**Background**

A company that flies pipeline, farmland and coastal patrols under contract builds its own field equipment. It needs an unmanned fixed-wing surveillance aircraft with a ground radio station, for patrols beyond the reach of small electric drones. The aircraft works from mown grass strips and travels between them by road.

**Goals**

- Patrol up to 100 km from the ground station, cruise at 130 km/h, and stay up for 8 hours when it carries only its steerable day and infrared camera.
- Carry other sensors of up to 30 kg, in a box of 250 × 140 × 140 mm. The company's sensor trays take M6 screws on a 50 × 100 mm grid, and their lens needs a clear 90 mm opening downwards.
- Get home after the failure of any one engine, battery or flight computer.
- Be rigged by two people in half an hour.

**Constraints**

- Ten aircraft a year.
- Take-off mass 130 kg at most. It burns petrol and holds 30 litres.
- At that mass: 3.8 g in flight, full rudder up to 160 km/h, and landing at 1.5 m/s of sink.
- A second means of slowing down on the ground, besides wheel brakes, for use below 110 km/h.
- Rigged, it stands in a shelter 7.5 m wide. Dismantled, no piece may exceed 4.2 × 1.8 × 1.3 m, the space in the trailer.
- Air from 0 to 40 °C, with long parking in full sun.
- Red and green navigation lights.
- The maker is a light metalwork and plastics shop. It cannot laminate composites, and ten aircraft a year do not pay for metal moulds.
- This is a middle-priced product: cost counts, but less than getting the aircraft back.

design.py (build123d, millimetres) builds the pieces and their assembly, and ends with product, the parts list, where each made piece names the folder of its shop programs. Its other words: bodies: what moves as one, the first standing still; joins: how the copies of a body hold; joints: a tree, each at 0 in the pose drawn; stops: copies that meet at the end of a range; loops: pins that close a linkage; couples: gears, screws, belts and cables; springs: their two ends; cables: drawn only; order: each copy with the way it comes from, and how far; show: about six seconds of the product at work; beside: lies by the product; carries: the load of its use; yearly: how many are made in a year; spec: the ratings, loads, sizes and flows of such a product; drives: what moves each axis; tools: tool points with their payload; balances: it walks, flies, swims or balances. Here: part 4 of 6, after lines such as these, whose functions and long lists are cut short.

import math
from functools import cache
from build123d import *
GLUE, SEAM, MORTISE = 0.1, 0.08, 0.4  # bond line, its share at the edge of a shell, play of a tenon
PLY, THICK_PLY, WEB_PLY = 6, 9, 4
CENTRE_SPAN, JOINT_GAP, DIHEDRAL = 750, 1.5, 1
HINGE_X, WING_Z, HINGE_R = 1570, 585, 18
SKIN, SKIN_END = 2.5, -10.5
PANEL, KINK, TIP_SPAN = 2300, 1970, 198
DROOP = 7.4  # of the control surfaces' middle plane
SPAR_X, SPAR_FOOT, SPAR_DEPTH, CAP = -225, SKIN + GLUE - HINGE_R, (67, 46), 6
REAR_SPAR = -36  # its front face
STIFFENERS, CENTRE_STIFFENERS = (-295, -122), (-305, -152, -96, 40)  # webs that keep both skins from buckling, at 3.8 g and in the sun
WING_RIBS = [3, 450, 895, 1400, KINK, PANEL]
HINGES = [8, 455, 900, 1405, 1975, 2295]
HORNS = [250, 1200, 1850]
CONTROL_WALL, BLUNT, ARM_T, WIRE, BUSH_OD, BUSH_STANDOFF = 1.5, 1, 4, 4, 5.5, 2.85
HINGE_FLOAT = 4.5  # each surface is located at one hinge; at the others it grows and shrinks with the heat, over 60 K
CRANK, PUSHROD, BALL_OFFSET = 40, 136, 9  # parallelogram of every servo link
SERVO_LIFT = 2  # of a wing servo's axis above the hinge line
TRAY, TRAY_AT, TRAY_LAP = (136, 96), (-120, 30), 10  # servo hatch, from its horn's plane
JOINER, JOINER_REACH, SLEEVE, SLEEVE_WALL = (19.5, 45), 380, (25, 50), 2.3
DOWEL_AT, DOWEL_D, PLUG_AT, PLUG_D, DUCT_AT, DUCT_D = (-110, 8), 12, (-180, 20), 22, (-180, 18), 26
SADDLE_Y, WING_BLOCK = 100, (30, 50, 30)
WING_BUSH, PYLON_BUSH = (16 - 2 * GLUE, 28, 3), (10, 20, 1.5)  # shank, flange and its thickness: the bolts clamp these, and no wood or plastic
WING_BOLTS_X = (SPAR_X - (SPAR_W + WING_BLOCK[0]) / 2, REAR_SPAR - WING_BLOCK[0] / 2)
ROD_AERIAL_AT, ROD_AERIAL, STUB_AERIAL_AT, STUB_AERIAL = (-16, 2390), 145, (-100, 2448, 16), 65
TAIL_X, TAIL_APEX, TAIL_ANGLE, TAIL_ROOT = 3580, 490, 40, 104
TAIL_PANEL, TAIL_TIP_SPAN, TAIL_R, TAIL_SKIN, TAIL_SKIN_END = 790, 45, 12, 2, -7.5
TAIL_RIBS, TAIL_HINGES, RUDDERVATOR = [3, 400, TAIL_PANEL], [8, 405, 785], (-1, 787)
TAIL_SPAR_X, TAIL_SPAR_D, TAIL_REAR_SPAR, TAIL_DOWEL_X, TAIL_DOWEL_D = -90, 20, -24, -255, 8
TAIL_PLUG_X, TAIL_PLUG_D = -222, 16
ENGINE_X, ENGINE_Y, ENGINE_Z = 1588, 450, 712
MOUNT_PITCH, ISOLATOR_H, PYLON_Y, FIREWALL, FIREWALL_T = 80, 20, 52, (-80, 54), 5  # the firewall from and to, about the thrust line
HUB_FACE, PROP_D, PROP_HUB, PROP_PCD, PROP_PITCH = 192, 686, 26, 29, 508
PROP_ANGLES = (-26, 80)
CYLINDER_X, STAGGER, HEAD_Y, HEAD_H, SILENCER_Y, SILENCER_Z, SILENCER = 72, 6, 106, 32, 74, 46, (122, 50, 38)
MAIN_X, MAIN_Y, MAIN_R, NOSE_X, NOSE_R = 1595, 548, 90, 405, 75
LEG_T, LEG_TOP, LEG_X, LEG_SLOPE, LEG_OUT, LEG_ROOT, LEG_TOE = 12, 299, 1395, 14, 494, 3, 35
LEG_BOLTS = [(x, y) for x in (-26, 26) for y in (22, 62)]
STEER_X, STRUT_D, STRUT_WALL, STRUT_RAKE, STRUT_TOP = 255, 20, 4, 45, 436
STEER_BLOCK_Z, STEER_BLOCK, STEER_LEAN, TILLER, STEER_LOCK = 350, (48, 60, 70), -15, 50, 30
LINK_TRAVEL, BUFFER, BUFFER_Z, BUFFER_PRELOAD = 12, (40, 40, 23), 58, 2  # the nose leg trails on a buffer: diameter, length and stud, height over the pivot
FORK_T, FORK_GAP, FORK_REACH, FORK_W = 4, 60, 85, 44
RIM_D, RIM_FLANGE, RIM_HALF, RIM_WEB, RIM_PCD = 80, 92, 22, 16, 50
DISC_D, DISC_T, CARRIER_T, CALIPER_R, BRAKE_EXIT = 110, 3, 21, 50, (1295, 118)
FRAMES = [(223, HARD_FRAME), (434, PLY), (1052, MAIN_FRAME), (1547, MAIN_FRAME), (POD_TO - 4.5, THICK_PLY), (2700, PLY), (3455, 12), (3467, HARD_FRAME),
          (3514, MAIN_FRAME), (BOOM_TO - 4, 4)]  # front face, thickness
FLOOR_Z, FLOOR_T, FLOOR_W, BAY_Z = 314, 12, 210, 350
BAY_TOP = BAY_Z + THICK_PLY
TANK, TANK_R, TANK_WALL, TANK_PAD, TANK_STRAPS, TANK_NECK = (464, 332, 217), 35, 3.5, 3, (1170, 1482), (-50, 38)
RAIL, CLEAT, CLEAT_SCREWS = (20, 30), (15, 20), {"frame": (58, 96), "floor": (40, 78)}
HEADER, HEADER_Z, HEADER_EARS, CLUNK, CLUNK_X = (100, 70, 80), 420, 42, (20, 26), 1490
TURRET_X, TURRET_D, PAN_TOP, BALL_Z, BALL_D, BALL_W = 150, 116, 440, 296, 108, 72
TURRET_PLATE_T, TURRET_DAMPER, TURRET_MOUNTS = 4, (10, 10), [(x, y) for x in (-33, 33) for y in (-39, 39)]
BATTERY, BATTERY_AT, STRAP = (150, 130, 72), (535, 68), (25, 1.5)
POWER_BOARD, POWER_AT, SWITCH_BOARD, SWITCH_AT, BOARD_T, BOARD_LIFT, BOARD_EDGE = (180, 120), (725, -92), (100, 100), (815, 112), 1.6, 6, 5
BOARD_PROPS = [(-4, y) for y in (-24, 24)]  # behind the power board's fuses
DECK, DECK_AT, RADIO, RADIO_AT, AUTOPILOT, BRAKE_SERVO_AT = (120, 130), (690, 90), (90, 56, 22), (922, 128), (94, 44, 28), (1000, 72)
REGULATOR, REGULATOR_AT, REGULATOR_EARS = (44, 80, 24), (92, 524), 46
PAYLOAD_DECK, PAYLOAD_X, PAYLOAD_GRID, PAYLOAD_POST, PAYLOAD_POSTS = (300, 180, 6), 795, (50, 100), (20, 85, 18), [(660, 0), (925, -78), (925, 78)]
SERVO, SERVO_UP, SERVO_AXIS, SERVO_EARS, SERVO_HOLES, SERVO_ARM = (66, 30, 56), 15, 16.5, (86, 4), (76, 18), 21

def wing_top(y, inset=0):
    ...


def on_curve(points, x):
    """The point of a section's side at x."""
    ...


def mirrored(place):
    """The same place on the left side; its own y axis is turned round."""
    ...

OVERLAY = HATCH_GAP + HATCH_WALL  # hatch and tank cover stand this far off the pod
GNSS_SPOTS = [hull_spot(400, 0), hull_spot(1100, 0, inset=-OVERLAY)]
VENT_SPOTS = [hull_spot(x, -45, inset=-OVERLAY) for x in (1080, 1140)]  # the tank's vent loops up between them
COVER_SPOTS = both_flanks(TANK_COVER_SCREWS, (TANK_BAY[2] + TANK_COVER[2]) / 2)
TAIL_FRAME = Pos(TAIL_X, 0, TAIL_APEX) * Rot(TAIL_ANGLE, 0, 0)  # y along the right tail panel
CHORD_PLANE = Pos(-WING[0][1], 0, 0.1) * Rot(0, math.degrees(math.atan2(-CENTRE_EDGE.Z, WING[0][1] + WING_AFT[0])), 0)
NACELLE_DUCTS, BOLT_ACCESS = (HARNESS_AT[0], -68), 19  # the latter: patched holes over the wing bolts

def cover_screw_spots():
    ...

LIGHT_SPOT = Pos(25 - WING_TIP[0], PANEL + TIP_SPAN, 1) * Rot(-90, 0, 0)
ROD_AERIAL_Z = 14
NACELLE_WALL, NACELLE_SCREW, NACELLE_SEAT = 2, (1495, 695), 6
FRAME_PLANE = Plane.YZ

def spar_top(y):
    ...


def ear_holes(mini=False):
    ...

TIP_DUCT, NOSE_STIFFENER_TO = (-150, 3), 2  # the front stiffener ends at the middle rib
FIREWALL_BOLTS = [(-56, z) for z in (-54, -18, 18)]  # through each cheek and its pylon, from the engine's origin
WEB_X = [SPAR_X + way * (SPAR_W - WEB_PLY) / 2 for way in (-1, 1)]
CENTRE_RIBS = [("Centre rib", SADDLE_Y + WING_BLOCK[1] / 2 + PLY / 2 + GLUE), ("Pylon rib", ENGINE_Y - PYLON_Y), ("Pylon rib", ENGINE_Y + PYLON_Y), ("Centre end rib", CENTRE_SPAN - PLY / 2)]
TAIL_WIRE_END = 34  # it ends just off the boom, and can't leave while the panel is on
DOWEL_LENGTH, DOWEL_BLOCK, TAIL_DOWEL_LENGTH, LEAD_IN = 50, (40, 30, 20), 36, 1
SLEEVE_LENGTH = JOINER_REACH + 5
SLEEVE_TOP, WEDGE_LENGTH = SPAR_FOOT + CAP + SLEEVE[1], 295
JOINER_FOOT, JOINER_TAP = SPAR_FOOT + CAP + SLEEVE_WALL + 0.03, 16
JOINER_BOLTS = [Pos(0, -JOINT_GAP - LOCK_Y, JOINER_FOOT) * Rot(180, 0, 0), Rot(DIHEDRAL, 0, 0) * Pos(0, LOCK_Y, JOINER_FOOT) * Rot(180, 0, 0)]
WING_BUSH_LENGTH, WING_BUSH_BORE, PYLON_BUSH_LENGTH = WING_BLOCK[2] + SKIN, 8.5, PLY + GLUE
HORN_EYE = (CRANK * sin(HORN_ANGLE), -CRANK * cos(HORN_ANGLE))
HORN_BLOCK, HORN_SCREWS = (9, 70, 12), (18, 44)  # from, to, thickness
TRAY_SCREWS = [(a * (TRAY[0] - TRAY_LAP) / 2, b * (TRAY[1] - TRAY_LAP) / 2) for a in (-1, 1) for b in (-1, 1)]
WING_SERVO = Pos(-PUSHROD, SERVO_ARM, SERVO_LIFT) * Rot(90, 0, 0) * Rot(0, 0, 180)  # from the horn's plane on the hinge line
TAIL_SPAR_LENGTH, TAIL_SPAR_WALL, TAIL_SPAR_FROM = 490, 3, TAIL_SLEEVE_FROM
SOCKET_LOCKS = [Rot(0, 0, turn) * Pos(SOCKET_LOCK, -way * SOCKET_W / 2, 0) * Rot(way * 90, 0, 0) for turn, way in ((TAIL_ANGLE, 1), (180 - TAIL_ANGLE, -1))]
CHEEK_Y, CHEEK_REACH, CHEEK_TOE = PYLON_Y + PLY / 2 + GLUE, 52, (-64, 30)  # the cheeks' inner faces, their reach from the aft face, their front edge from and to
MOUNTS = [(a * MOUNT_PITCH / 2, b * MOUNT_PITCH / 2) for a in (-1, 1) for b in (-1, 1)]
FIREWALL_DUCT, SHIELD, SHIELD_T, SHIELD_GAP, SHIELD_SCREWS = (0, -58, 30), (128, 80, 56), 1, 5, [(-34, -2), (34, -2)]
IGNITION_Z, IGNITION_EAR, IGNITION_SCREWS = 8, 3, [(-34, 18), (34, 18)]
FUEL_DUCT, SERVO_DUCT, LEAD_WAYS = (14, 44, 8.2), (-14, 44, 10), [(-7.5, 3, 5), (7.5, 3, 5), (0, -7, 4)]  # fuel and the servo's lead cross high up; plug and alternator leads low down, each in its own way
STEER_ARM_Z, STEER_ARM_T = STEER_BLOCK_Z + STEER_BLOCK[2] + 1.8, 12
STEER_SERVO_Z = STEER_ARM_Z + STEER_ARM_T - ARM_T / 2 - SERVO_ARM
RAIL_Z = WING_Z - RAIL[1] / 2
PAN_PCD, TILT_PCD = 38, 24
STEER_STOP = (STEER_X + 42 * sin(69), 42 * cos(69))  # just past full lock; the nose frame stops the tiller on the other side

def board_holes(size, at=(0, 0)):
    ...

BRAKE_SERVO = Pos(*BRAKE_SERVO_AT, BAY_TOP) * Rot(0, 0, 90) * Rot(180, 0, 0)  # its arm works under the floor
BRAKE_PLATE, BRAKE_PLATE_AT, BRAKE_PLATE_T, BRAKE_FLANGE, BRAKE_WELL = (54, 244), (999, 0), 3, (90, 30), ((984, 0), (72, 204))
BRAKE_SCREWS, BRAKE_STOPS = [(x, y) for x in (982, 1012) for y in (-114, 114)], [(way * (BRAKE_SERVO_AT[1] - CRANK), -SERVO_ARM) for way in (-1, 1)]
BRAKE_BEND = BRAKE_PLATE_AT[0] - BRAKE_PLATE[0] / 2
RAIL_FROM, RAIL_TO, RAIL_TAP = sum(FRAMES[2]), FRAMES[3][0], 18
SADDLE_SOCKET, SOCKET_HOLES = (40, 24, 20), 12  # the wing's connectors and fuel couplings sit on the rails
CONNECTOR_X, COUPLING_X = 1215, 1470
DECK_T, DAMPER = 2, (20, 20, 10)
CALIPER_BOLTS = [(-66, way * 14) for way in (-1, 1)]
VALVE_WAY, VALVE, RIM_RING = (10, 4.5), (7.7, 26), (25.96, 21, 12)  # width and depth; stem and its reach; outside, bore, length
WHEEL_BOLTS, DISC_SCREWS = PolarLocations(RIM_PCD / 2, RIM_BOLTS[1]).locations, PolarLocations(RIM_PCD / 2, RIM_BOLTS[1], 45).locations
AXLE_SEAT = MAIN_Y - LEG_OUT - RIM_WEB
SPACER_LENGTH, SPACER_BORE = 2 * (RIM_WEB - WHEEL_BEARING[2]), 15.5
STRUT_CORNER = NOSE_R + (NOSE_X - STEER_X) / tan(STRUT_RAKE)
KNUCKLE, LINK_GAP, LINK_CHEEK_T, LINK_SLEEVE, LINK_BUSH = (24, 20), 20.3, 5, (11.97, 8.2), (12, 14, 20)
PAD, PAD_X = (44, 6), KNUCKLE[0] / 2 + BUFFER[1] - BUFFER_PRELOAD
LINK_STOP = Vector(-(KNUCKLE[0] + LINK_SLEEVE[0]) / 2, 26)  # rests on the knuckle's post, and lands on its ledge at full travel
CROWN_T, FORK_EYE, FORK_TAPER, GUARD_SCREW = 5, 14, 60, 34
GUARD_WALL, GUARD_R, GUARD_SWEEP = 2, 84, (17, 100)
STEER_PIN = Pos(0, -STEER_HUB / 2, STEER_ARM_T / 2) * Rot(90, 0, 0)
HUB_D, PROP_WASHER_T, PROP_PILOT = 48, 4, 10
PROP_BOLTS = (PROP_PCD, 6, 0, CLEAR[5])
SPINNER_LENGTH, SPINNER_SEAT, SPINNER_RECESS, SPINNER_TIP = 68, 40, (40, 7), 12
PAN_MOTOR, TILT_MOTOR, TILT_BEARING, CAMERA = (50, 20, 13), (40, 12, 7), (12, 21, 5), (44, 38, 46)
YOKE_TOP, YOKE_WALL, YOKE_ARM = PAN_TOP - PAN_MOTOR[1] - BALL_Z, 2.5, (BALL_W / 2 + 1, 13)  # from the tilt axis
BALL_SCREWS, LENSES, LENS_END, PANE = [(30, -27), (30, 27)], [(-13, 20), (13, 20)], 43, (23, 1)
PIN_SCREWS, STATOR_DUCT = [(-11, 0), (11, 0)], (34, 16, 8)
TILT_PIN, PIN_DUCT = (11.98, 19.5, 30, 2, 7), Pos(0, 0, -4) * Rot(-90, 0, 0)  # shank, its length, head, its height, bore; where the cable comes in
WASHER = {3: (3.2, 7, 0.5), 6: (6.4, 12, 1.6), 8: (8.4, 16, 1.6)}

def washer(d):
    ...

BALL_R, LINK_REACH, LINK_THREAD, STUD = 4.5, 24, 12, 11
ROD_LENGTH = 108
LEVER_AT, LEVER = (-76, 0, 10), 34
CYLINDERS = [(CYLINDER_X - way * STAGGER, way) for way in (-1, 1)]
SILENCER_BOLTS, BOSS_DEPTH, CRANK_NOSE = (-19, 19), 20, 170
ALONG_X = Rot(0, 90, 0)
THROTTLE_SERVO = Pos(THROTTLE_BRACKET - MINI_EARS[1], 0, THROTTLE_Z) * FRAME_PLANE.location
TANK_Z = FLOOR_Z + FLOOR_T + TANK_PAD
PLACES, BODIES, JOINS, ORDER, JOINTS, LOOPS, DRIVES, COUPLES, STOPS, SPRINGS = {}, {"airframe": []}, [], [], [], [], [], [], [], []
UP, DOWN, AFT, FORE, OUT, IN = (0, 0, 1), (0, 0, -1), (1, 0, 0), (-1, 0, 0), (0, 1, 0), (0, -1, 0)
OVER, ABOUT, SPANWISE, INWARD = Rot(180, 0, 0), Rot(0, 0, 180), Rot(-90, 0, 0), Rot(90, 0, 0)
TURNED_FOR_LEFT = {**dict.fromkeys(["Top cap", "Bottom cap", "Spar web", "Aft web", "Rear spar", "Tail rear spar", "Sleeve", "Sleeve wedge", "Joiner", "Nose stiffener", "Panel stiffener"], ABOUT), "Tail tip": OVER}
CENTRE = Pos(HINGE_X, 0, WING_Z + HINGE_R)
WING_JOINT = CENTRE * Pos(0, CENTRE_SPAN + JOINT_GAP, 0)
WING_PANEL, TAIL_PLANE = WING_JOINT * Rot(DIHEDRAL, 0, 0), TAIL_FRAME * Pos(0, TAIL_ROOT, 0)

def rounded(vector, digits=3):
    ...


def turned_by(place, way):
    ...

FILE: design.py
class Bench:
    """One run of assembly steps. Places are given for the right side, and ways in the axes of the place."""

    def __init__(self, steps, left=False, body="airframe"):
        self.steps, self.left, self.body = steps, left, body
        self.side, self.hand, self.other_hand = ("left", "b", "a") if left else ("right", "a", "b")

    def on(self, body=None, left=None):
        return Bench(self.steps, self.left if left is None else left, body or self.body)

    def sides(self):
        return [self.on(left=True), self.on(left=False)]

    def group(self, name, body=None):
        """What is built aside first, and then fitted as one."""
        aside = Bench([], self.left, body or self.body)
        aside.name, aside.parent = name, self
        return aside

    def fit(self, place, way, travel, **more):
        self.parent.steps += [{"group": self.name, "steps": self.steps}, {"put": ["@" + self.name], "from": self.way(place, way), "travel": travel, **more}]

    def point(self, place):
        return rounded((mirrored(place) if self.left else place).position)

    def way(self, place, way):
        x, y, z = turned_by(place, way)
        return rounded((x, -y if self.left else y, z), 6)

    def axis(self, place, way):
        x, y, z = self.way(place, way)
        return rounded((-x, -y, -z), 6) if self.left else [x, y, z]

    def copy(self, piece, place, body=None):
        PLACES.setdefault(piece, []).append(mirrored(place) * TURNED_FOR_LEFT.get(piece, Pos()) if self.left else place)
        name = f"{piece}-{len(PLACES[piece])}"
        BODIES.setdefault(body or self.body, []).append(name)
        return name

    def step(self, names, place, way, travel, **more):
        way = self.way(place, way)
        self.steps.append({"put": names, **({"from": way, "travel": travel} if self.steps and not {"in_place", "path"} & set(more) else {}), **more})

    def put(self, piece, place, way=UP, travel=60, more=None, **held):
        name = self.copy(piece, place)
        self.step([name], place, way, travel, **(more or {}))
        for how, others in held.items():
            join(name, others, how)
        return name

    def put_all(self, piece, places, way=UP, travel=60, **held):
        """Copies that come the same way share a step."""
        names = []
        for place in places:
            names.append(self.put(piece, place, way, travel, **held))
            if names[1:] and self.steps[-2].get("from") == self.steps[-1]["from"]:
                self.steps[-2]["put"] += self.steps.pop()["put"]
        return names

    def unit(self, parts, way=UP, travel=60):
        """The parts (piece, place, body) of one bought unit."""
        names = [self.copy(*part) for part in parts]
        self.step(names, parts[0][1], way, travel)
        return names

    def screws(self, piece, places, washer=None, sunk=0):
        if washer:
            self.put_all(f"Washer {washer}", places, travel=4)
            places = [place * Pos(0, 0, WASHER[washer][2]) for place in places]
        return self.put_all(piece, places, travel=float(piece.split("x")[-1]) + sunk + 2)

    def joint(self, name, place, axis=UP, on="airframe", kind="hinge", **more):
        JOINTS.append({"name": name, "type": kind, "on": on, "moves": name, "at": self.point(place), "axis": self.axis(place, axis), **more})
        return name


def join(name, others, how="glue"):
    JOINS.extend([name, other, how] for other in ([others] if isinstance(others, str) else others))


def drive(joint, by, rated, peak, speed):
    DRIVES.append({"joint": joint, "by": by, "rated": rated, "peak": peak, "speed": speed})


SERVO_RATING, MINI_RATING, GIMBAL_RATING, ENGINE_RATING = (8, 14, 200), (0.8, 1.4, 300), (0.2, 0.4, 90), (12.5, 14, 39000)
STEER_RATING, RELEASE_RATING = (16 * TILLER / CRANK, 20 * TILLER / CRANK, 100 * CRANK / TILLER), (80, 120, 25)


def toward(place, target):
    """The place, turned about its z until its x points at the target."""
    seen = (place.inverse() * Pos(target)).position
    return place * Rot(0, 0, math.degrees(math.atan2(seen.Y, seen.X)))


def fit_servo(bench, name, place, tip, way=UP, screw="Screw M4x10", kind="Servo"):
    """A servo whose arm points at tip; the arm is a body of its own."""
    parts = bench.unit([(kind, place), (f"{kind} arm", toward(place, tip), name)], way)
    bench.screws(screw, [place * Pos(*hole, SERVO_EARS[1]) for hole in ear_holes()])
    bench.joint(name, place * Pos(0, 0, SERVO_ARM))
    return parts


def pushrod(bench, name, ends, bodies, kind="Pushrod", link="Ball"):
    """Two ball links on a threaded rod; each end is a ball's centre, with z away from its arm."""
    rod = bench.group(name, name)
    first, last = (toward(end, other.position) for end, other in (ends, ends[::-1]))
    rod.put(kind, first * Pos(((last.position - first.position).length + ROD_LENGTH) / 2, 0, 0) * ALONG_X)
    for end, body in zip((first, last), bodies):
        rod.put("Nut M4", end * Pos(LINK_REACH, 0, 0) * ALONG_X, DOWN, 16)
        rod.unit([(f"{link} link", end), (f"{link} stud", end, body)], FORE, 14)
    rod.fit(ends[1], UP, STUD + 2)
    bench.joint(name, ends[0], on=bodies[0])
    LOOPS.append({"between": [name, bodies[1]], "at": bench.point(ends[1]), "type": "ball"})


def stud_nut(bench, end, body, more=None):
    bench.on(body).put("Lock nut M4", end * Pos(0, 0, -BALL_OFFSET - ARM_T / 2) * OVER, travel=8, more=more)


def control_surface(wing, name, plane, shell, ribs, horns=()):
    """ribs: piece, hinge, and the side of the hinge's arm that it stands on. The second and third locate the surface. horns: rib and station. The wire comes from the root."""
    bench = wing.group(name, name)
    lower = bench.put(f"{shell} {bench.other_hand}", plane * OVER)
    inside = []

    def put_rib(piece, face, side, bush=True):
        rib = bench.group(f"{name} rib {len(inside) + 1}")
        inside.append(rib.put(piece, plane * Pos(0, face + side * PLY / 2, 0), glue=lower))
        if bush:
            rib.put("Hinge bush", plane * Pos(0, face, 0) * Rot(90 * side, 0, 0), travel=8, press=inside[-1])
        if side < 0:
            rib.put("Wire funnel", plane * Pos(0, face - PLY, 0) * INWARD, travel=8, glue=inside[-1])
        rib.fit(plane, UP, 40)

    for k, (piece, y, side) in enumerate(ribs):
        put_rib(piece, y + side * (BUSH_STANDOFF + HINGE_FLOAT * (k not in (1, 2))), side)
    for piece, y in horns:
        put_rib(piece, y - ARM_T / 2, -1, bush=False)
        inside.append(bench.put("Horn", plane * Pos(0, y, 0), travel=70, glue=[lower, inside[-1]]))
    if not horns:
        inside.append(bench.put("Horn block", plane * Pos(0, RUDDERVATOR[0] + HORN_BLOCK[2] / 2, 0), glue=lower))
    bench.put(f"{shell} {bench.hand}", plane, glue=[lower, *inside])
    if not horns:
        bench.put("Tail horn", plane * Pos(0, RUDDERVATOR[0] - ARM_T / 2, 0), IN, 10)
        bench.screws("Screw M4x12", [plane * Pos(x, RUDDERVATOR[0] - ARM_T, 0) * INWARD for x in HORN_SCREWS])
    bench.fit(plane, AFT, 60)

def build_wing(aircraft):
    at, side = WING_PANEL, aircraft.side
    wing, spar = aircraft.group(f"{side} wing"), at * Pos(SPAR_X, 0, 0)
    bottom_cap = wing.put("Bottom cap", spar * Pos(0, 0, SPAR_FOOT))
    sleeve = wing.put("Sleeve", spar * Pos(0, 0, SPAR_FOOT + CAP + SLEEVE[1] / 2), glue=bottom_cap)
    webs = [wing.put(piece, at * Pos(x, 0, 0), glue=[bottom_cap, sleeve]) for piece, x in zip(("Spar web", "Aft web"), WEB_X)]
    wedge = wing.put("Sleeve wedge", spar * Pos(0, 0, SLEEVE_TOP), glue=sleeve)
    taper = math.degrees(math.atan((SPAR_DEPTH[1] - SPAR_DEPTH[0]) / KINK))
    top_cap = wing.put("Top cap", spar * Pos(0, 0, spar_top(0) - CAP) * Rot(taper, 0, 0), glue=[*webs, wedge])
    ribs = [wing.put(f"{kind} rib", at * Pos(0, y, 0), travel=90, glue=[top_cap, *webs]) for kind, y in zip(("Root", "Inner", "Middle", "Outer", "Kink"), WING_RIBS)]
    rear_spar = wing.put("Rear spar", at * Pos(REAR_SPAR + WEB_PLY / 2, 0, 0), AFT, glue=ribs)
    ribs.append(wing.put("Tip rib", at * Pos(0, PANEL, 0), FORE, glue=rear_spar))
    arms = [wing.put("Hinge arm", at * Pos(0, y, 0), AFT, glue=[rear_spar, rib]) for y, rib in zip(HINGES, ribs)]
    block = wing.put("Dowel block", at * Pos(DOWEL_AT[0], PLY, DOWEL_AT[1]) * SPANWISE, travel=10, glue=ribs[0])
    wing.put("Wing dowel", at * Pos(DOWEL_AT[0], -DOWEL_LENGTH / 2, DOWEL_AT[1]) * SPANWISE, DOWN, 30, glue=[ribs[0], block])
    wing.put("Wing plug", at * Pos(PLUG_AT[0], 0, PLUG_AT[1]) * INWARD, DOWN, 25, glue=ribs[0])
    webs += [wing.put(f"{kind} stiffener", at * Pos(x, 0, 0), DOWN, 90, glue=met) for kind, x, met in zip(("Nose", "Panel"), STIFFENERS, (ribs[:NOSE_STIFFENER_TO + 1], ribs[1:]))]
    skin, trays = wing.group(f"{side} bottom skin"), [at * Pos(0, y, 0) for y in HORNS]
    lower = skin.put(f"Bottom skin {side}", at, glue=[*ribs, rear_spar, bottom_cap, *webs])
    skin.put_all("Tray frame", [tray * Pos(*TRAY_AT, SKIN - HINGE_R) for tray in trays], travel=20, glue=lower)
    skin.fit(at, DOWN, 60)
    tape = wing.put(f"Nose tape {side}", at, travel=90, glue=lower)
    skin = wing.group(f"{side} top skin")
    upper = skin.put(f"Top skin {side}", at, glue=[lower, tape, *ribs, rear_spar, *webs])
    skin.put_all("Nut plate", [at * spot * Pos(0, 0, -SKIN - SEAM) * OVER for spot in cover_screw_spots()], travel=10, glue=upper)
    skin.fit(at, UP, 90)
    wing.put(f"Cover {side}", at, travel=10)
    wing.screws("Button screw M4x8", [at * spot * Pos(0, 0, 1.33) for spot in cover_screw_spots()])

    drooped, flap, aileron = at * Rot(0, DROOP, 0), f"{side} flap", f"{side} aileron"
    flap_ribs, aileron_ribs = [f"Flap {kind} rib" for kind in ("root", "middle", "middle", "end")], [f"Aileron {kind} rib" for kind in ("middle", "middle", "outer", "end")]
    horns = list(zip(("Flap horn rib", "Aileron horn rib", "Nose rib"), HORNS))
    control_surface(wing, flap, drooped, "Flap shell", zip(flap_ribs, sorted(HINGES[:3] + HINGES[1:2]), (1, -1, 1, -1)), horns[:1])
    control_surface(wing, aileron, drooped, "Aileron shell", zip(flap_ribs[-1:] + aileron_ribs, sorted(HINGES[2:] + HINGES[3:4]), (1, -1, 1, -1, -1)), horns[1:])
    wing.put("Hinge wire", at * Pos(0, 0.5, 0) * SPANWISE, DOWN, PANEL + 5, glue=arms[0])  # a drop at the root keeps it from turning
    wing.joint(flap, at * Pos(0, HINGES[1], 0), OUT, range=[0, 35])
    wing.joint(aileron, at * Pos(0, HINGES[3], 0), OUT, range=[-20, 20])
    tip = wing.put(f"Wing tip {side}", at, OUT, 20, glue=[upper, lower, ribs[-1]])
    wing.put("Red light" if wing.left else "Green light", at * LIGHT_SPOT, travel=15, glue=tip)
    if wing.left:
        wing.put("Rod aerial", at * Pos(*ROD_AERIAL_AT, ROD_AERIAL_Z), travel=15, glue=tip)
    else:
        wing.put("Stub aerial", at * Pos(STUB_AERIAL_AT), travel=15, glue=tip)

    for tray, y, surface, name in zip(trays, HORNS, (flap, aileron, aileron), (flap, f"{side} inner aileron", f"{side} outer aileron")):
        eye = (drooped * Pos(HORN_EYE[0], y, HORN_EYE[1])).position
        eyes = [Pos(eye + turned_by(at, (-PUSHROD, 0, SERVO_LIFT))), Pos(eye)]
        ends = [place * Rot(DIHEDRAL, 0, 0) * INWARD * Pos(0, 0, BALL_OFFSET) for place in eyes]
        hatch = wing.group(f"{name} hatch")
        hatch.put(f"Servo tray {side}", tray)
        servo = fit_servo(hatch, f"{name} servo", tray * WING_SERVO, eyes[0].position, IN, "Screw 3.5x13")
        hatch.fit(at, DOWN, 45)
        wing.screws("Button screw M4x8", [tray * Pos(*TRAY_AT, -HINGE_R) * Pos(*spot) * OVER for spot in TRAY_SCREWS])
        pushrod(wing, f"{name} rod", ends, (f"{name} servo", surface))
        for end, body in zip(ends, (f"{name} servo", surface)):
            stud_nut(wing, end, body)
        drive(f"{name} servo" if y == HORNS[-1] else surface, servo, *SERVO_RATING)  # both servos drive the aileron; the outer is listed on its own arm
    aircraft.put("Joiner", WING_JOINT * Pos(SPAR_X, 0, 0), OUT, JOINER_REACH + 5)
    wing.fit(at, OUT, JOINER_REACH + 20)
    aircraft.screws("Button screw M6x20", [WING_JOINT * Pos(SPAR_X, 0, 0) * bolt * Pos(0, 0, JOINER_FOOT - SPAR_FOOT) for bolt in JOINER_BOLTS])


def build_tail(aircraft, boom, socket_name):
    at, side = TAIL_PLANE, aircraft.side
    cuff = aircraft.put(f"Tail cuff {side}", at, OUT, glue=boom)
    root = TAIL_FRAME * Pos(TAIL_SPAR_X, TAIL_SPAR_FROM, 0) * SPANWISE * Rot(0, 0, 90)
    aircraft.put("Tail sleeve", root, travel=TAIL_ROOT, glue=[socket_name, cuff])
    aircraft.put("Cuff socket", at * Pos(TAIL_PLUG_X, -0.5, 0) * INWARD, DOWN, 20, glue=cuff)
    tail, name = aircraft.group(f"{side} tail"), f"{side} ruddervator"
    spar = tail.put("Tail spar", root)
    ribs = [tail.put(f"Tail {kind} rib", at * Pos(0, y, 0), way, 100, glue=spar) for kind, y, way in zip(("root", "middle"), TAIL_RIBS, (IN, OUT))]
    rear_spar = tail.put("Tail rear spar", at * Pos(TAIL_REAR_SPAR + WEB_PLY / 2, 0, 0), AFT, glue=ribs)
    ribs.append(tail.put("Tail tip rib", at * Pos(0, TAIL_PANEL, 0), FORE, glue=rear_spar))
    arms = [tail.put("Tail hinge arm", at * Pos(0, y, 0), AFT, glue=[rear_spar, rib]) for y, rib in zip(TAIL_HINGES, ribs)]
    tail.put("Tail dowel", at * Pos(TAIL_DOWEL_X, -20, 0) * SPANWISE, DOWN, 20, glue=ribs[0])
    tail.put("Tail plug", at * Pos(TAIL_PLUG_X, 0, 0) * INWARD, DOWN, 20, glue=ribs[0])
    lower = tail.put(f"Tail skin {tail.other_hand}", at * OVER, glue=[*ribs, rear_spar])
    upper = tail.put(f"Tail skin {tail.hand}", at, glue=[lower, *ribs, rear_spar])
    rudder_ribs = ["Ruddervator root rib", *["Ruddervator middle rib"] * 2, "Ruddervator rib"]
    control_surface(tail, name, at, "Ruddervator shell", zip(rudder_ribs, sorted(TAIL_HINGES + TAIL_HINGES[1:2]), (1, -1, 1, -1)))
    tail.put("Tail hinge wire", at * Pos(0, -0.5 - TAIL_WIRE_END, 0) * SPANWISE, DOWN, TAIL_PANEL + 20, glue=arms[0])
    tail.joint(name, at * Pos(0, TAIL_HINGES[1], 0), OUT, range=[-25, 25])
    tail.put("Tail tip", at, OUT, 20, glue=[upper, lower, ribs[-1]])
    balls = at * Pos(0, BALL_OFFSET - SERVO_ARM, -CRANK)
    ends, bodies = (balls * Pos(-PUSHROD, 0, 0) * SPANWISE, balls * INWARD), (f"{name} servo", name)
    pushrod(tail, f"{name} rod", ends, bodies)
    drive(name, fit_servo(tail, bodies[0], at * Pos(-PUSHROD, 0, 0) * INWARD, ends[0].position), *SERVO_RATING)
    JOINTS.append(JOINTS.pop(-2))  # the rod goes on first, but hangs from the servo's arm
    for end, body in zip(ends, bodies):
        stud_nut(tail, end, body)
    tail.fit(at, OUT, 110)
    aircraft.screws("Screw M5x40", [TAIL_SOCKET * SOCKET_LOCKS[0]])


def build_engine(aircraft, side, y, angle, pylons):
    at, spinning, throttle = Pos(ENGINE_X, y, ENGINE_Z), f"{side} propeller", f"{side} throttle"
    wall_x = -ISOLATOR_H - FIREWALL_T
    for way, pylon in zip((-1, 1), pylons):
        aircraft.put("Nut plate", Pos(NACELLE_SCREW[0], y + way * (PYLON_Y - PLY / 2), NACELLE_SCREW[1]) * Rot(90 * way, 0, 0), travel=10, glue=pylon)
    wall = aircraft.put("Firewall", at * Pos(-ISOLATOR_H, 0, 0), AFT, CHEEK_REACH + 8)
    for way, pylon in zip((-1, 1), pylons):
        bolts = [at * Pos(x, way * (CHEEK_Y + FIREWALL_T), z) * Rot(-90 * way, 0, 0) for x, z in FIREWALL_BOLTS]
        backs = [bolt * OVER * Pos(0, 0, FIREWALL_T + PYLON_BUSH_LENGTH) for bolt in bolts]
        aircraft.put_all("Pylon bush", backs, travel=12, glue=pylon)
        aircraft.screws("Button screw M5x20", bolts)
        aircraft.put_all("Lock nut M5", [back * Pos(0, 0, PYLON_BUSH[2]) for back in backs], travel=12)
    aircraft.put("Firewall grommet", at * Pos(wall_x, *FIREWALL_DUCT[:2]) * ALONG_X, travel=15, snap=wall)
    aircraft.put("Servo grommet", at * Pos(wall_x, *SERVO_DUCT[:2]) * ALONG_X, travel=15, snap=wall)
    valve = at * Pos(wall_x, *FUEL_DUCT[:2]) * ALONG_X
    aircraft.put("Shut-off valve", valve, DOWN, 25)
    aircraft.put("Valve nut", valve * Pos(0, 0, FIREWALL_T), travel=20)
    aircraft.put_all("Shield spacer", [at * Pos(-ISOLATOR_H, *spot) * ALONG_X for spot in SHIELD_SCREWS], travel=10)
    aircraft.put("Heat shield", at * Pos(SHIELD_GAP - ISOLATOR_H, 0, 0), AFT, 10)
    aircraft.screws("Button screw M4x12", [at * Pos(SHIELD_GAP + SHIELD_T - ISOLATOR_H, *spot) * ALONG_X for spot in SHIELD_SCREWS])
    engine, shaft = aircraft.group(f"{side} engine"), at * ALONG_X * Rot(0, 0, angle)
    heads = [at * Pos(x, way * HEAD_Y, 0) * Rot(-90 * way, 0, 0) for x, way in CYLINDERS]
    case, crank, butterfly, *_ = engine.unit([("Engine", at), ("Crankshaft", shaft, spinning), ("Throttle shaft", at * THROTTLE_SERVO, throttle),
                                             *(("Cylinder head", head) for head in heads), *(("Plug cap", head * Pos(0, 0, HEAD_H)) for head in heads)])
    servo = engine.unit([("Mini servo", at * THROTTLE_SERVO), ("Mini servo shaft", at * THROTTLE_SERVO, throttle)], DOWN, 45)
    join(servo[1], butterfly, "press")  # a splined coupling
    engine.screws("Screw M2x6", [at * THROTTLE_SERVO * Pos(*hole) * OVER for hole in ear_holes(True)])
    mounts = [at * Pos(0, *mount) * ALONG_X for mount in MOUNTS]
    engine.put_all("Isolator", mounts, DOWN, 20)
    for x, way in CYLINDERS:
        port = at * Pos(x, way * SILENCER_Y, SILENCER_Z)
        engine.put("Silencer", port, travel=10)
        engine.screws("Screw M5x50", [port * Pos(offset, 0, SILENCER[2]) for offset in SILENCER_BOLTS])
    engine.fit(at, AFT, 40)
    aircraft.put_all("Washer 6", [mount * Pos(0, 0, wall_x) * OVER for mount in mounts], travel=14)
    aircraft.put_all("Lock nut M6", [mount * Pos(0, 0, wall_x - WASHER[6][2]) * OVER for mount in mounts], travel=14)
    aircraft.put("Ignition", at * Pos(wall_x, 0, IGNITION_Z) * Rot(0, -90, 0), travel=10)
    aircraft.screws("Button screw M4x8", [at * Pos(wall_x - IGNITION_EAR, *spot) * Rot(0, -90, 0) for spot in IGNITION_SCREWS])
    aircraft.put("Nacelle", Pos(0, y, 0), travel=180)
    aircraft.screws("Screw M4x16", [Pos(NACELLE_SCREW[0], y + way * (PYLON_Y + PLY / 2 + NACELLE_SEAT), NACELLE_SCREW[1]) * Rot(-90 * way, 0, 0) for way in (-1, 1)], sunk=15)
    hub, face = aircraft.on(spinning), shaft * Pos(0, 0, HUB_FACE + PROP_HUB + PROP_WASHER_T)
    hub.put("Propeller", shaft * Pos(0, 0, HUB_FACE), travel=35)
    hub.put("Prop washer", face * Pos(0, 0, -PROP_WASHER_T), travel=10)
    hub.screws("Screw M5x40", [face * spot for spot in PolarLocations(PROP_PCD / 2, PROP_BOLTS[1])])
    hub.put("Spinner", face, travel=10)
    hub.screws("Screw M5x50", [face * Pos(0, 0, SPINNER_SEAT)])
    drive(aircraft.joint(spinning, shaft * Pos(0, 0, CRANK_NOSE - 20)), [case, crank], *ENGINE_RATING)
    drive(aircraft.joint(throttle, at * THROTTLE_SERVO * Pos(0, 0, 45), range=[0, 75]), servo, *MINI_RATING)


DUCT_SPOTS = [CENTRE * Pos(on_curve(wing_top(0), x)) * Pos(0, ENGINE_Y, 0) * Rot(*CHORD_PLANE.orientation) for x in NACELLE_DUCTS]


def build_centre_wing(aircraft):
    wing, spar = aircraft.group("centre wing"), CENTRE * Pos(SPAR_X, 0, 0)
    bottom_cap = wing.put("Centre bottom cap", spar * Pos(0, 0, SPAR_FOOT))
    sleeves = [half.put("Sleeve", spar * Pos(0, CENTRE_SPAN, SPAR_FOOT + CAP + SLEEVE[1] / 2) * ABOUT, glue=bottom_cap) for half in wing.sides()]
    webs = [wing.put(piece, CENTRE * Pos(x, 0, 0), glue=[bottom_cap, *sleeves]) for piece, x in zip(("Centre web", "Centre aft web"), WEB_X)]
    packers = [half.put("Sleeve packer", spar * Pos(0, CENTRE_SPAN - SLEEVE_LENGTH / 2, SLEEVE_TOP), glue=sleeve) for half, sleeve in zip(wing.sides(), sleeves)]
    top_cap = wing.put("Centre top cap", spar * Pos(0, 0, spar_top(0) - CAP), glue=webs + packers)
    left, right = ([half.put(piece, CENTRE * Pos(0, y, 0), travel=90, glue=[top_cap, *webs]) for piece, y in CENTRE_RIBS] for half in wing.sides())
    rear_spar = wing.put("Centre rear spar", CENTRE * Pos(REAR_SPAR + WEB_PLY / 2, 0, 0), DOWN, 90, glue=left + right)
    webs += [wing.put(f"Centre {kind} stiffener", CENTRE * Pos(x, 0, 0), DOWN, 90, glue=left + right) for kind, x in zip(("nose", "front", "middle", "aft"), CENTRE_STIFFENERS)]
    lower = wing.put("Centre bottom skin", CENTRE, DOWN, glue=[*left, *right, rear_spar, bottom_cap, *webs])
    tape = wing.put("Centre nose tape", CENTRE, travel=90, glue=lower)
    bolts = [CENTRE * Pos(x, SADDLE_Y, SKIN - HINGE_R) for x in WING_BOLTS_X]
    for half, ribs in zip(wing.sides(), (left, right)):
        half.put("Wing socket", CENTRE * Pos(PLUG_AT[0], CENTRE_SPAN, PLUG_AT[1]) * INWARD, travel=15, glue=ribs[-1])
        for bolt, beside in zip(bolts, (webs[0], rear_spar)):
            block = half.put("Wing block", bolt, travel=90, glue=[lower, ribs[0], beside])
            half.put("Wing bush", bolt * Pos(0, 0, WING_BLOCK[2]), travel=90, glue=block)
    upper = wing.put("Centre top skin", CENTRE * CHORD_PLANE, turned_by(CHORD_PLANE.inverse(), UP), 180, glue=[lower, tape, *left, *right, rear_spar, *webs])
    for half in wing.sides():
        half.put_all("Duct grommet", [duct * Pos(0, 0, -8) for duct in DUCT_SPOTS], travel=15, glue=upper)
    wing.fit(CENTRE, UP, 60)
    for half in aircraft.sides():
        half.screws("Screw M8x55", [bolt * Pos(0, 0, WING_BLOCK[2] + WING_BUSH[2]) for bolt in bolts], washer=8)
        for x in WING_BOLTS_X:
            ahead, at, behind = (on_curve(wing_top(0), x + step) for step in (-5, 0, 5))
            half.put("Bolt patch", CENTRE * Pos(x, SADDLE_Y, at.Z) * Rot(0, math.degrees(math.atan2(ahead.Z - behind.Z, 10)), 0), travel=10, glue=upper)
    for side, way, angle, ribs in zip(("left", "right"), (-1, 1), PROP_ANGLES, (left, right)):
        build_engine(aircraft, side, way * ENGINE_Y, angle, ribs[1:3][::way])


def build_wheel(aircraft, name, at, tyre, braked):
    """z runs out along the axle."""
    wheel = aircraft.group(name, name)
    rims = [wheel.put("Rim half", at * OVER * Rot(0, 0, 90 if wheel.left else -90))]
    wheel.put("Rim ring", at * Pos(0, 0, -RIM_RING[2] / 2), travel=20, glue=rims[0])
    wheel.put(tyre, at, travel=50)
    rims.append(wheel.put("Rim half", at, travel=40))
    bolts, carrier = [at * spot * Pos(0, 0, RIM_WEB) for spot in WHEEL_BOLTS], at * Pos(0, 0, -RIM_WEB - CARRIER_T)
    if braked:
        wheel.put("Disc carrier", carrier, DOWN, 20)
        wheel.screws("Screw M5x45", bolts)
        wheel.put("Brake disc", carrier * Pos(0, 0, -DISC_T), DOWN, 10)
        wheel.screws("Button screw M5x12", [carrier * spot * OVER * Pos(0, 0, DISC_T) for spot in DISC_SCREWS])
    else:
        wheel.screws("Screw M5x40", bolts)
        wheel.put_all("Lock nut M5", [bolt * OVER * Pos(0, 0, 2 * RIM_WEB) for bolt in bolts], travel=14)
    for rim, seat in zip(rims, (at * OVER, at)):
        seat *= Pos(0, 0, SPACER_LENGTH / 2)
        if rim == rims[1]:
            wheel.on(aircraft.body).put("Axle spacer", at * Pos(0, 0, -SPACER_LENGTH / 2), travel=35)
        join(wheel.unit([("Wheel bearing outer", seat), ("Wheel bearing inner", seat, aircraft.body)], travel=35)[0], rim, "press")
    aircraft.joint(name, at, on=aircraft.body)
    return wheel


MAIN_AXLE = Pos(MAIN_X, LEG_OUT, MAIN_R) * SPANWISE
BRAKE_LEVER = MAIN_AXLE * Pos(LEVER_AT) * Rot(0, -90, 0)


def build_main_gear(aircraft):
    side = aircraft.side
    aircraft.put(f"Main leg {side}", Pos(), DOWN, 30)
    aircraft.screws("Screw M8x25", [Pos(LEG_X + x, y, LEG_TOP - LEG_T) * OVER for x, y in LEG_BOLTS], washer=8)
    aircraft.put("Main axle", MAIN_AXLE, travel=30)
    aircraft.put("Lock nut M12", MAIN_AXLE * OVER * Pos(0, 0, LEG_T), travel=20)
    build_wheel(aircraft, f"{side} wheel", MAIN_AXLE * Pos(0, 0, MAIN_Y - LEG_OUT), "Main tyre", True).fit(MAIN_AXLE, UP, 90)
    aircraft.put("Lock nut M12", MAIN_AXLE * Pos(0, 0, AXLE_SEAT + 2 * RIM_WEB), travel=20)
    aircraft.unit([(f"Caliper {side}", MAIN_AXLE), ("Caliper lever", BRAKE_LEVER, f"{side} caliper")], FORE, 60)
    aircraft.screws("Screw M6x20", [MAIN_AXLE * Pos(*spot, -LEG_T) * OVER for spot in CALIPER_BOLTS])
    aircraft.joint(f"{side} caliper", BRAKE_LEVER * Pos(0, 0, -3))
    COUPLES.append({"follows": f"{side} caliper", "drive": f"{side} brake", "ratio": round(CRANK / LEVER, 2), "cable": True})


FORK = Pos(NOSE_X, 0, NOSE_R) * Rot(0, -STRUT_RAKE, 0)
STEER_AXIS, STEER_SERVO, PIVOT = Pos(STEER_X, 0, 0), Pos(STEER_X + PUSHROD, 0, STEER_SERVO_Z), Pos(STEER_X, 0, STRUT_CORNER)
STOP_POST = (14, 18)


def build_nose_gear(aircraft):
    gear = aircraft.group("nose gear", "steering")
    spindle = gear.put("Spindle", STEER_AXIS)
    knuckle = gear.put("Knuckle", PIVOT, DOWN, 10, weld=spindle)
    gear.put("Link bush", PIVOT * INWARD * Pos(0, 0, -LINK_BUSH[2] / 2), travel=25, press=knuckle)
    seat = PIVOT * Pos(KNUCKLE[0] / 2, 0, BUFFER_Z) * ALONG_X
    buffer = gear.put("Buffer", seat, travel=BUFFER[2] + 2)
    aircraft.joint("steering", STEER_AXIS * Pos(0, 0, STEER_BLOCK_Z + STEER_BLOCK[2] / 2), range=[-STEER_LOCK, STEER_LOCK])
    trailing, pins = gear.on("nose link"), [PIVOT * INWARD * Pos(spot) for spot in (Vector(), LINK_STOP)]
    trailing.put("Link sleeve", pins[0] * Pos(0, 0, -LINK_GAP / 2), travel=25)
    link = trailing.group("nose link")
    leg = link.put("Nose leg", FORK * Pos(0, 0, FORK_REACH))
    crown = link.put("Fork crown", FORK * Pos(0, 0, FORK_REACH), DOWN, 10, weld=leg)
    link.put_all("Fork cheek", [FORK * Pos(0, way * (FORK_GAP + FORK_T) / 2, 0) for way in (-1, 1)], DOWN, 10, weld=crown)
    cheeks = [link.put("Link cheek", PIVOT * Pos(0, way * (LINK_GAP + LINK_CHEEK_T) / 2, 0), (0, way, 0), 10, weld=leg) for way in (-1, 1)]
    link.put("Link pad", PIVOT * Pos(PAD_X, 0, BUFFER_Z), FORE, 10, weld=cheeks)
    link.fit(PIVOT, AFT, 100)
    stop = trailing.put("Link sleeve", pins[1] * Pos(0, 0, -LINK_GAP / 2), FORE, 30)
    trailing.screws("Screw M8x45", [pin * Pos(0, 0, LINK_GAP / 2 + LINK_CHEEK_T) for pin in pins])
    trailing.put_all("Lock nut M8", [pin * OVER * Pos(0, 0, LINK_GAP / 2 + LINK_CHEEK_T) for pin in pins], travel=18)
    gear.joint("nose link", PIVOT, IN, "steering", range=[0, LINK_TRAVEL], holds_by="load")
    STOPS.extend({"joint": "nose link", "at": angle, "between": [stop, knuckle]} for angle in (0, LINK_TRAVEL))
    SPRINGS.append({"copy": buffer, "from": ["steering", gear.point(seat)], "to": ["nose link", gear.point(seat * Pos(0, 0, BUFFER[1] - BUFFER_PRELOAD))]})
    hubs = [FORK * SPANWISE, FORK * INWARD]
    wheel = build_wheel(trailing, "nose wheel", hubs[1], "Nose tyre", False)
    wheel.on("nose link").put("Nose axle", hubs[1], travel=55)
    wheel.on("nose link").put_all("Axle spacer", [hub * Pos(0, 0, RIM_WEB) for hub in hubs], travel=20)
    wheel.fit(FORK, DOWN, 100)
    trailing.put("Mudguard", FORK, AFT, 100)
    outside = FORK_GAP / 2 + FORK_T + 0.05 + GUARD_WALL
    trailing.screws("Button screw M6x12", [hub * Pos(0, 0, FORK_GAP / 2 + FORK_T) for hub in hubs])
    trailing.screws("Button screw M4x6", [Pos(turned_by(FORK, (0, 0, GUARD_SCREW))) * hub * Pos(0, 0, outside) for hub in hubs])
    gear.fit(STEER_AXIS, DOWN, 140)
    arm = STEER_AXIS * Pos(0, 0, STEER_ARM_Z) * Rot(0, 0, STEER_LEAN)
    aircraft.on("steering").put("Steering arm", arm, travel=20)
    aircraft.on("steering").screws("Screw M5x35", [arm * STEER_PIN])
    aircraft.put("Stop post", Pos(*STEER_STOP, STEER_SERVO_Z), travel=30)
    aircraft.screws("Screw M8x25", [Pos(*STEER_STOP, STEER_SERVO_Z + STOP_POST[1])])
    ends = [Pos(x, 0, 0) * arm * Pos(0, reach, STEER_ARM_T + BALL_OFFSET - ARM_T / 2) for x, reach in ((PUSHROD, CRANK), (0, TILLER))]
    drive("steering", fit_servo(aircraft, "steering servo", STEER_SERVO, ends[0].position, kind="Steering servo"), *STEER_RATING)
    # The rod springs from the servo's rated 16 N m. At 20 N m, 500 N in the rod, the clutch slips, and the wheel castors until the tiller meets a stop
    pushrod(aircraft, "steering rod", ends, ("steering servo", "steering"), "Spring rod", "Steering")
    stud_nut(aircraft, ends[0], "steering servo", {"path": [[0, 0, -8], [0, 25, 0], [0, 0, 220]]})


PAN, TURRET = Pos(TURRET_X, 0, PAN_TOP), Pos(TURRET_X, 0, BALL_Z)


def build_turret(aircraft):
    turret, deck = aircraft.group("turret"), PAN * Pos(0, 0, TURRET_PLATE_T)
    plate = turret.put("Turret plate", PAN)
    turret.put("Turret grommet", PAN * Pos(*STATOR_DUCT[:2]), DOWN, 10, snap=plate)
    drive("pan", turret.unit([("Pan stator", PAN), ("Pan rotor", PAN, "pan")], DOWN, 20), *GIMBAL_RATING)
    turret.joint("pan", PAN * Pos(0, 0, -5))
    turret.put("Slip ring", deck, travel=35)
    turret.screws("Screw M3x10", [deck * Pos(0, way * PAN_PCD / 2, 2.5) for way in (-1, 1)])
    turning, motor_side, pin_side = turret.on("pan"), TURRET * SPANWISE, TURRET * INWARD
    turning.put("Yoke", TURRET, DOWN, 20)
    turning.screws("Screw M3x8", [TURRET * Pos(way * PAN_PCD / 2, 0, YOKE_TOP - 4) * OVER for way in (-1, 1)])
    ball, motor = turret.group("camera ball", "tilt"), motor_side * Pos(0, 0, YOKE_ARM[0]) * Rot(0, 0, 90)
    half = ball.put("Ball motor half", motor_side)
    drive("tilt", ball.unit([("Tilt stator", motor, "pan"), ("Tilt rotor", motor)], travel=20), *GIMBAL_RATING)
    ball.screws("Screw M3x6", [motor_side * Pos(0, way * TILT_PCD / 2, CAMERA[1] / 2 + 3.2) * OVER for way in (-1, 1)])
    for piece, (y, _) in zip(("Day window", "Infrared window"), LENSES):
        ball.put(piece, motor_side * Pos(-LENS_END - 0.5 - GLUE, y, 0) * Rot(0, -90, 0), FORE, 30, glue=half)
    ball.put("Camera", motor_side, DOWN, 30)
    half = ball.put("Ball bearing half", pin_side, travel=30)
    ball.screws("Screw 2.9x13", [pin_side * Pos(*spot, 4) for spot in BALL_SCREWS])
    seat = pin_side * Pos(0, 0, BALL_W / 2 - TILT_BEARING[2])
    join(ball.unit([("Tilt bearing outer", seat), ("Tilt bearing inner", seat, "pan")], travel=10)[0], half, "glue")
    ball.fit(TURRET, DOWN, 90)
    turning.screws("Screw M3x8", [motor_side * Pos(way * TILT_PCD / 2, 0, YOKE_ARM[0] + 4) for way in (-1, 1)])
    pin = pin_side * Pos(0, 0, sum(YOKE_ARM))
    turning.put("Tilt pin", pin, travel=22)
    turning.screws("Screw 2.9x13", [pin * Pos(*spot, TILT_PIN[3]) for spot in PIN_SCREWS])
    turret.joint("tilt", TURRET * Pos(0, YOKE_ARM[0] - 3, 0), OUT, on="pan", range=[-90, 20])
    turret.fit(TURRET, DOWN, 140)
    aircraft.screws("Screw M3x8", [PAN * Pos(*spot) * OVER for spot in TURRET_MOUNTS])


TANK_PLACE = Pos((RAIL_FROM + RAIL_TO) / 2, 0, TANK_Z + TANK[2] / 2)
BATTERIES = [Pos(BATTERY_AT[0], way * BATTERY_AT[1], BAY_TOP) * ABOUT for way in (-1, 1)]
AUTOPILOTS = [Pos(*DECK_AT, BAY_TOP + DAMPER[2] + DECK_T) * Pos(0, way * 35, 0) * ABOUT for way in (-1, 1)]
RADIOS = [Pos(RADIO_AT[0], way * RADIO_AT[1], BAY_TOP) for way in (-1, 1)]
REGULATORS = [Pos(FRAMES[2][0], way * REGULATOR_AT[0], REGULATOR_AT[1]) * Rot(0, -90, 0) for way in (-1, 1)]
HEADER_PLACE, STOPPER = Pos(sum(FRAMES[3]), 0, HEADER_Z), TANK_PLACE * Pos(TANK_NECK[0], 0, TANK[2] / 2)
CLUNK_PLACE = Pos(CLUNK_X, 0, TANK_Z + TANK_WALL + CLUNK[0] / 2) * Rot(0, -90, 0)
CONNECTOR, COUPLING = (Pos(x, SADDLE_Y - RAIL[0] / 2, RAIL_Z) * INWARD * turn for x, turn in ((CONNECTOR_X, Pos()), (COUPLING_X, ABOUT)))
SADDLE_MOUTH = Pos(SADDLE_SOCKET[0] / 2, 0, SADDLE_SOCKET[2] / 2) * ALONG_X
THREADED = {"in_place": "threaded"}


def build_avionics(aircraft, bay):
    aircraft.put_all("Battery", BATTERIES)
    for place, battery in zip(BATTERIES, ("Battery-1", "Battery-2")):
        aircraft.put("Battery strap", place * INWARD, more=THREADED, tie=[bay, battery])
    for piece, size, at in (("Power board", POWER_BOARD, POWER_AT), ("Changeover board", SWITCH_BOARD, SWITCH_AT)):
        spots = [Pos(*hole, BAY_TOP) for hole in board_holes(size, at)]
        aircraft.put_all("Board spacer", spots, travel=10)
        if size == POWER_BOARD:
            aircraft.put_all("Board spacer", [Pos(*at, BAY_TOP) * Pos(*spot) for spot in BOARD_PROPS], travel=10, glue=bay)
        aircraft.put(piece, Pos(*at, BAY_TOP + BOARD_LIFT), travel=20)
        aircraft.screws("Screw 2.9x16", [spot * Pos(0, 0, BOARD_LIFT + BOARD_T) for spot in spots])
    dampers = aircraft.put_all("Damper", [Pos(*DECK_AT, BAY_TOP) * Pos(a * (DECK[0] / 2 - 15), b * (DECK[1] / 2 - 15)) for a in (-1, 1) for b in (-1, 1)], glue=bay)
    deck = aircraft.put("Deck", Pos(*DECK_AT, BAY_TOP + DAMPER[2]), glue=dampers)
    aircraft.put_all("Autopilot", AUTOPILOTS, glue=deck)  # autopilots and radios sit on peelable mounting tape
    aircraft.put_all("Radio", RADIOS, glue=bay)
    aircraft.put_all("Regulator", REGULATORS, travel=10)
    aircraft.screws("Button screw M4x8", [place * Pos(0, way * REGULATOR_EARS, 3) for place in REGULATORS for way in (-1, 1)])
    aircraft.put_all("Payload post", [Pos(*spot, BAY_TOP) for spot in PAYLOAD_POSTS])
    aircraft.screws("Screw M6x25", [Pos(*spot, BAY_Z) * OVER for spot in PAYLOAD_POSTS], washer=6)


BRAKE_STOP = Pos(BRAKE_BEND - 2 * BRAKE_PLATE_T, BRAKE_STOPS[1][0], BAY_TOP + BRAKE_STOPS[1][1]) * Rot(0, -90, 0)
ADJUSTER, ADJUSTER_OUT = 20, 8


def build_brake_drive(aircraft):
    unit, floor_top = aircraft.group("brake drive"), Pos(0, 0, BAY_TOP)
    unit.put("Brake plate", floor_top)
    for half in unit.sides():
        name, adjuster = f"{half.side} brake", half.group(f"{half.side} adjuster")
        adjuster.put("Cable stop", BRAKE_STOP * Pos(0, 0, ADJUSTER_OUT))
        adjuster.put("Nut M6", BRAKE_STOP, DOWN, ADJUSTER)
        adjuster.fit(BRAKE_STOP, UP, 14)
        half.put("Nut M6", BRAKE_STOP * OVER * Pos(0, 0, BRAKE_PLATE_T), travel=12)
        drive(name, fit_servo(half, name, BRAKE_SERVO, (BRAKE_SERVO * Pos(-CRANK, 0, 0)).position, screw="Screw M4x12"), *SERVO_RATING)
        JOINTS[-1].update(range=[0, 40], axis=half.axis(BRAKE_SERVO, DOWN))
        half.put_all("Lock nut M4", [BRAKE_SERVO * Pos(*hole, -BRAKE_PLATE_T) * OVER for hole in ear_holes()], travel=8)
    unit.fit(floor_top, UP, 60)
    aircraft.screws("Screw 3.5x13", [floor_top * Pos(*spot, BRAKE_PLATE_T) for spot in BRAKE_SCREWS])


def build_wing_rail(aircraft):
    """With the sockets at which the centre wing's harness and fuel hose come off."""
    rail, at = aircraft.group(f"{aircraft.side} rail"), Pos(0, SADDLE_Y, RAIL_Z)
    rail.put("Wing rail", at)
    for kind, place in (("Harness", CONNECTOR), ("Fuel", COUPLING)):
        rail.unit([(f"{kind} socket", place), (f"{kind} plug", place * SADDLE_MOUTH)], travel=10)
        rail.screws("Screw M4x30", [place * Pos(way * SOCKET_HOLES, 0, SADDLE_SOCKET[2]) for way in (-1, 1)])
    rail.fit(at, UP, 80)
    front = at * Pos(FRAMES[2][0], 0, 0) * Rot(0, -90, 0)
    through_the_hatch = {"path": [[-80, 0, 0], aircraft.way(Pos(), (0, -SADDLE_Y / 2, 0)), [0, 0, 100]]}
    aircraft.put("Washer 6", front, more=through_the_hatch)
    aircraft.put("Screw M6x20", front * Pos(0, 0, WASHER[6][2]), more=through_the_hatch)
    aircraft.screws("Screw M6x20", [at * Pos(sum(FRAMES[3]), 0, 0) * ALONG_X], washer=6)

def build_tank(aircraft, tank_floor):
    """Into the finished pod, the way that it comes out again."""
    tank = aircraft.put("Tank", TANK_PLACE, travel=320)
    aircraft.put("Clunk", CLUNK_PLACE, more={"path": [[0, 0, 10], [STOPPER.position.X - CLUNK_X + CLUNK[1] / 2, 0, 0], [0, 0, 320]]}, rests=tank)
    aircraft.put("Fuel stopper", STOPPER, travel=TANK[2], press=tank)
    for x in TANK_STRAPS:
        aircraft.put("Tank strap", Pos(x, 0, 0) * FRAME_PLANE.location, more=THREADED, tie=[tank, tank_floor])
    for half in aircraft.sides():
        build_wing_rail(half)
    lid = aircraft.group("tank cover")
    cover = lid.put("Tank cover", Pos())
    lid.put_all("Fuel vent", VENT_SPOTS, travel=18, glue=cover)
    lid.put("Satellite aerial", GNSS_SPOTS[1], travel=15, glue=cover)
    lid.fit(Pos(), UP, 130)
    aircraft.screws("Button screw M4x8", [spot * Pos(0, 0, OVERLAY + 0.02) for spot in COVER_SPOTS])


TAIL_SOCKET = Pos(TAIL_X + TAIL_SPAR_X, 0, TAIL_APEX) * FRAME_PLANE.location
FRAME_NAMES = [f"{kind} frame" for kind in ("Nose", "Bay", "Front wing", "Rear wing", "Joint", "Boom", "Keel", "Tail", "Spring", "End")]
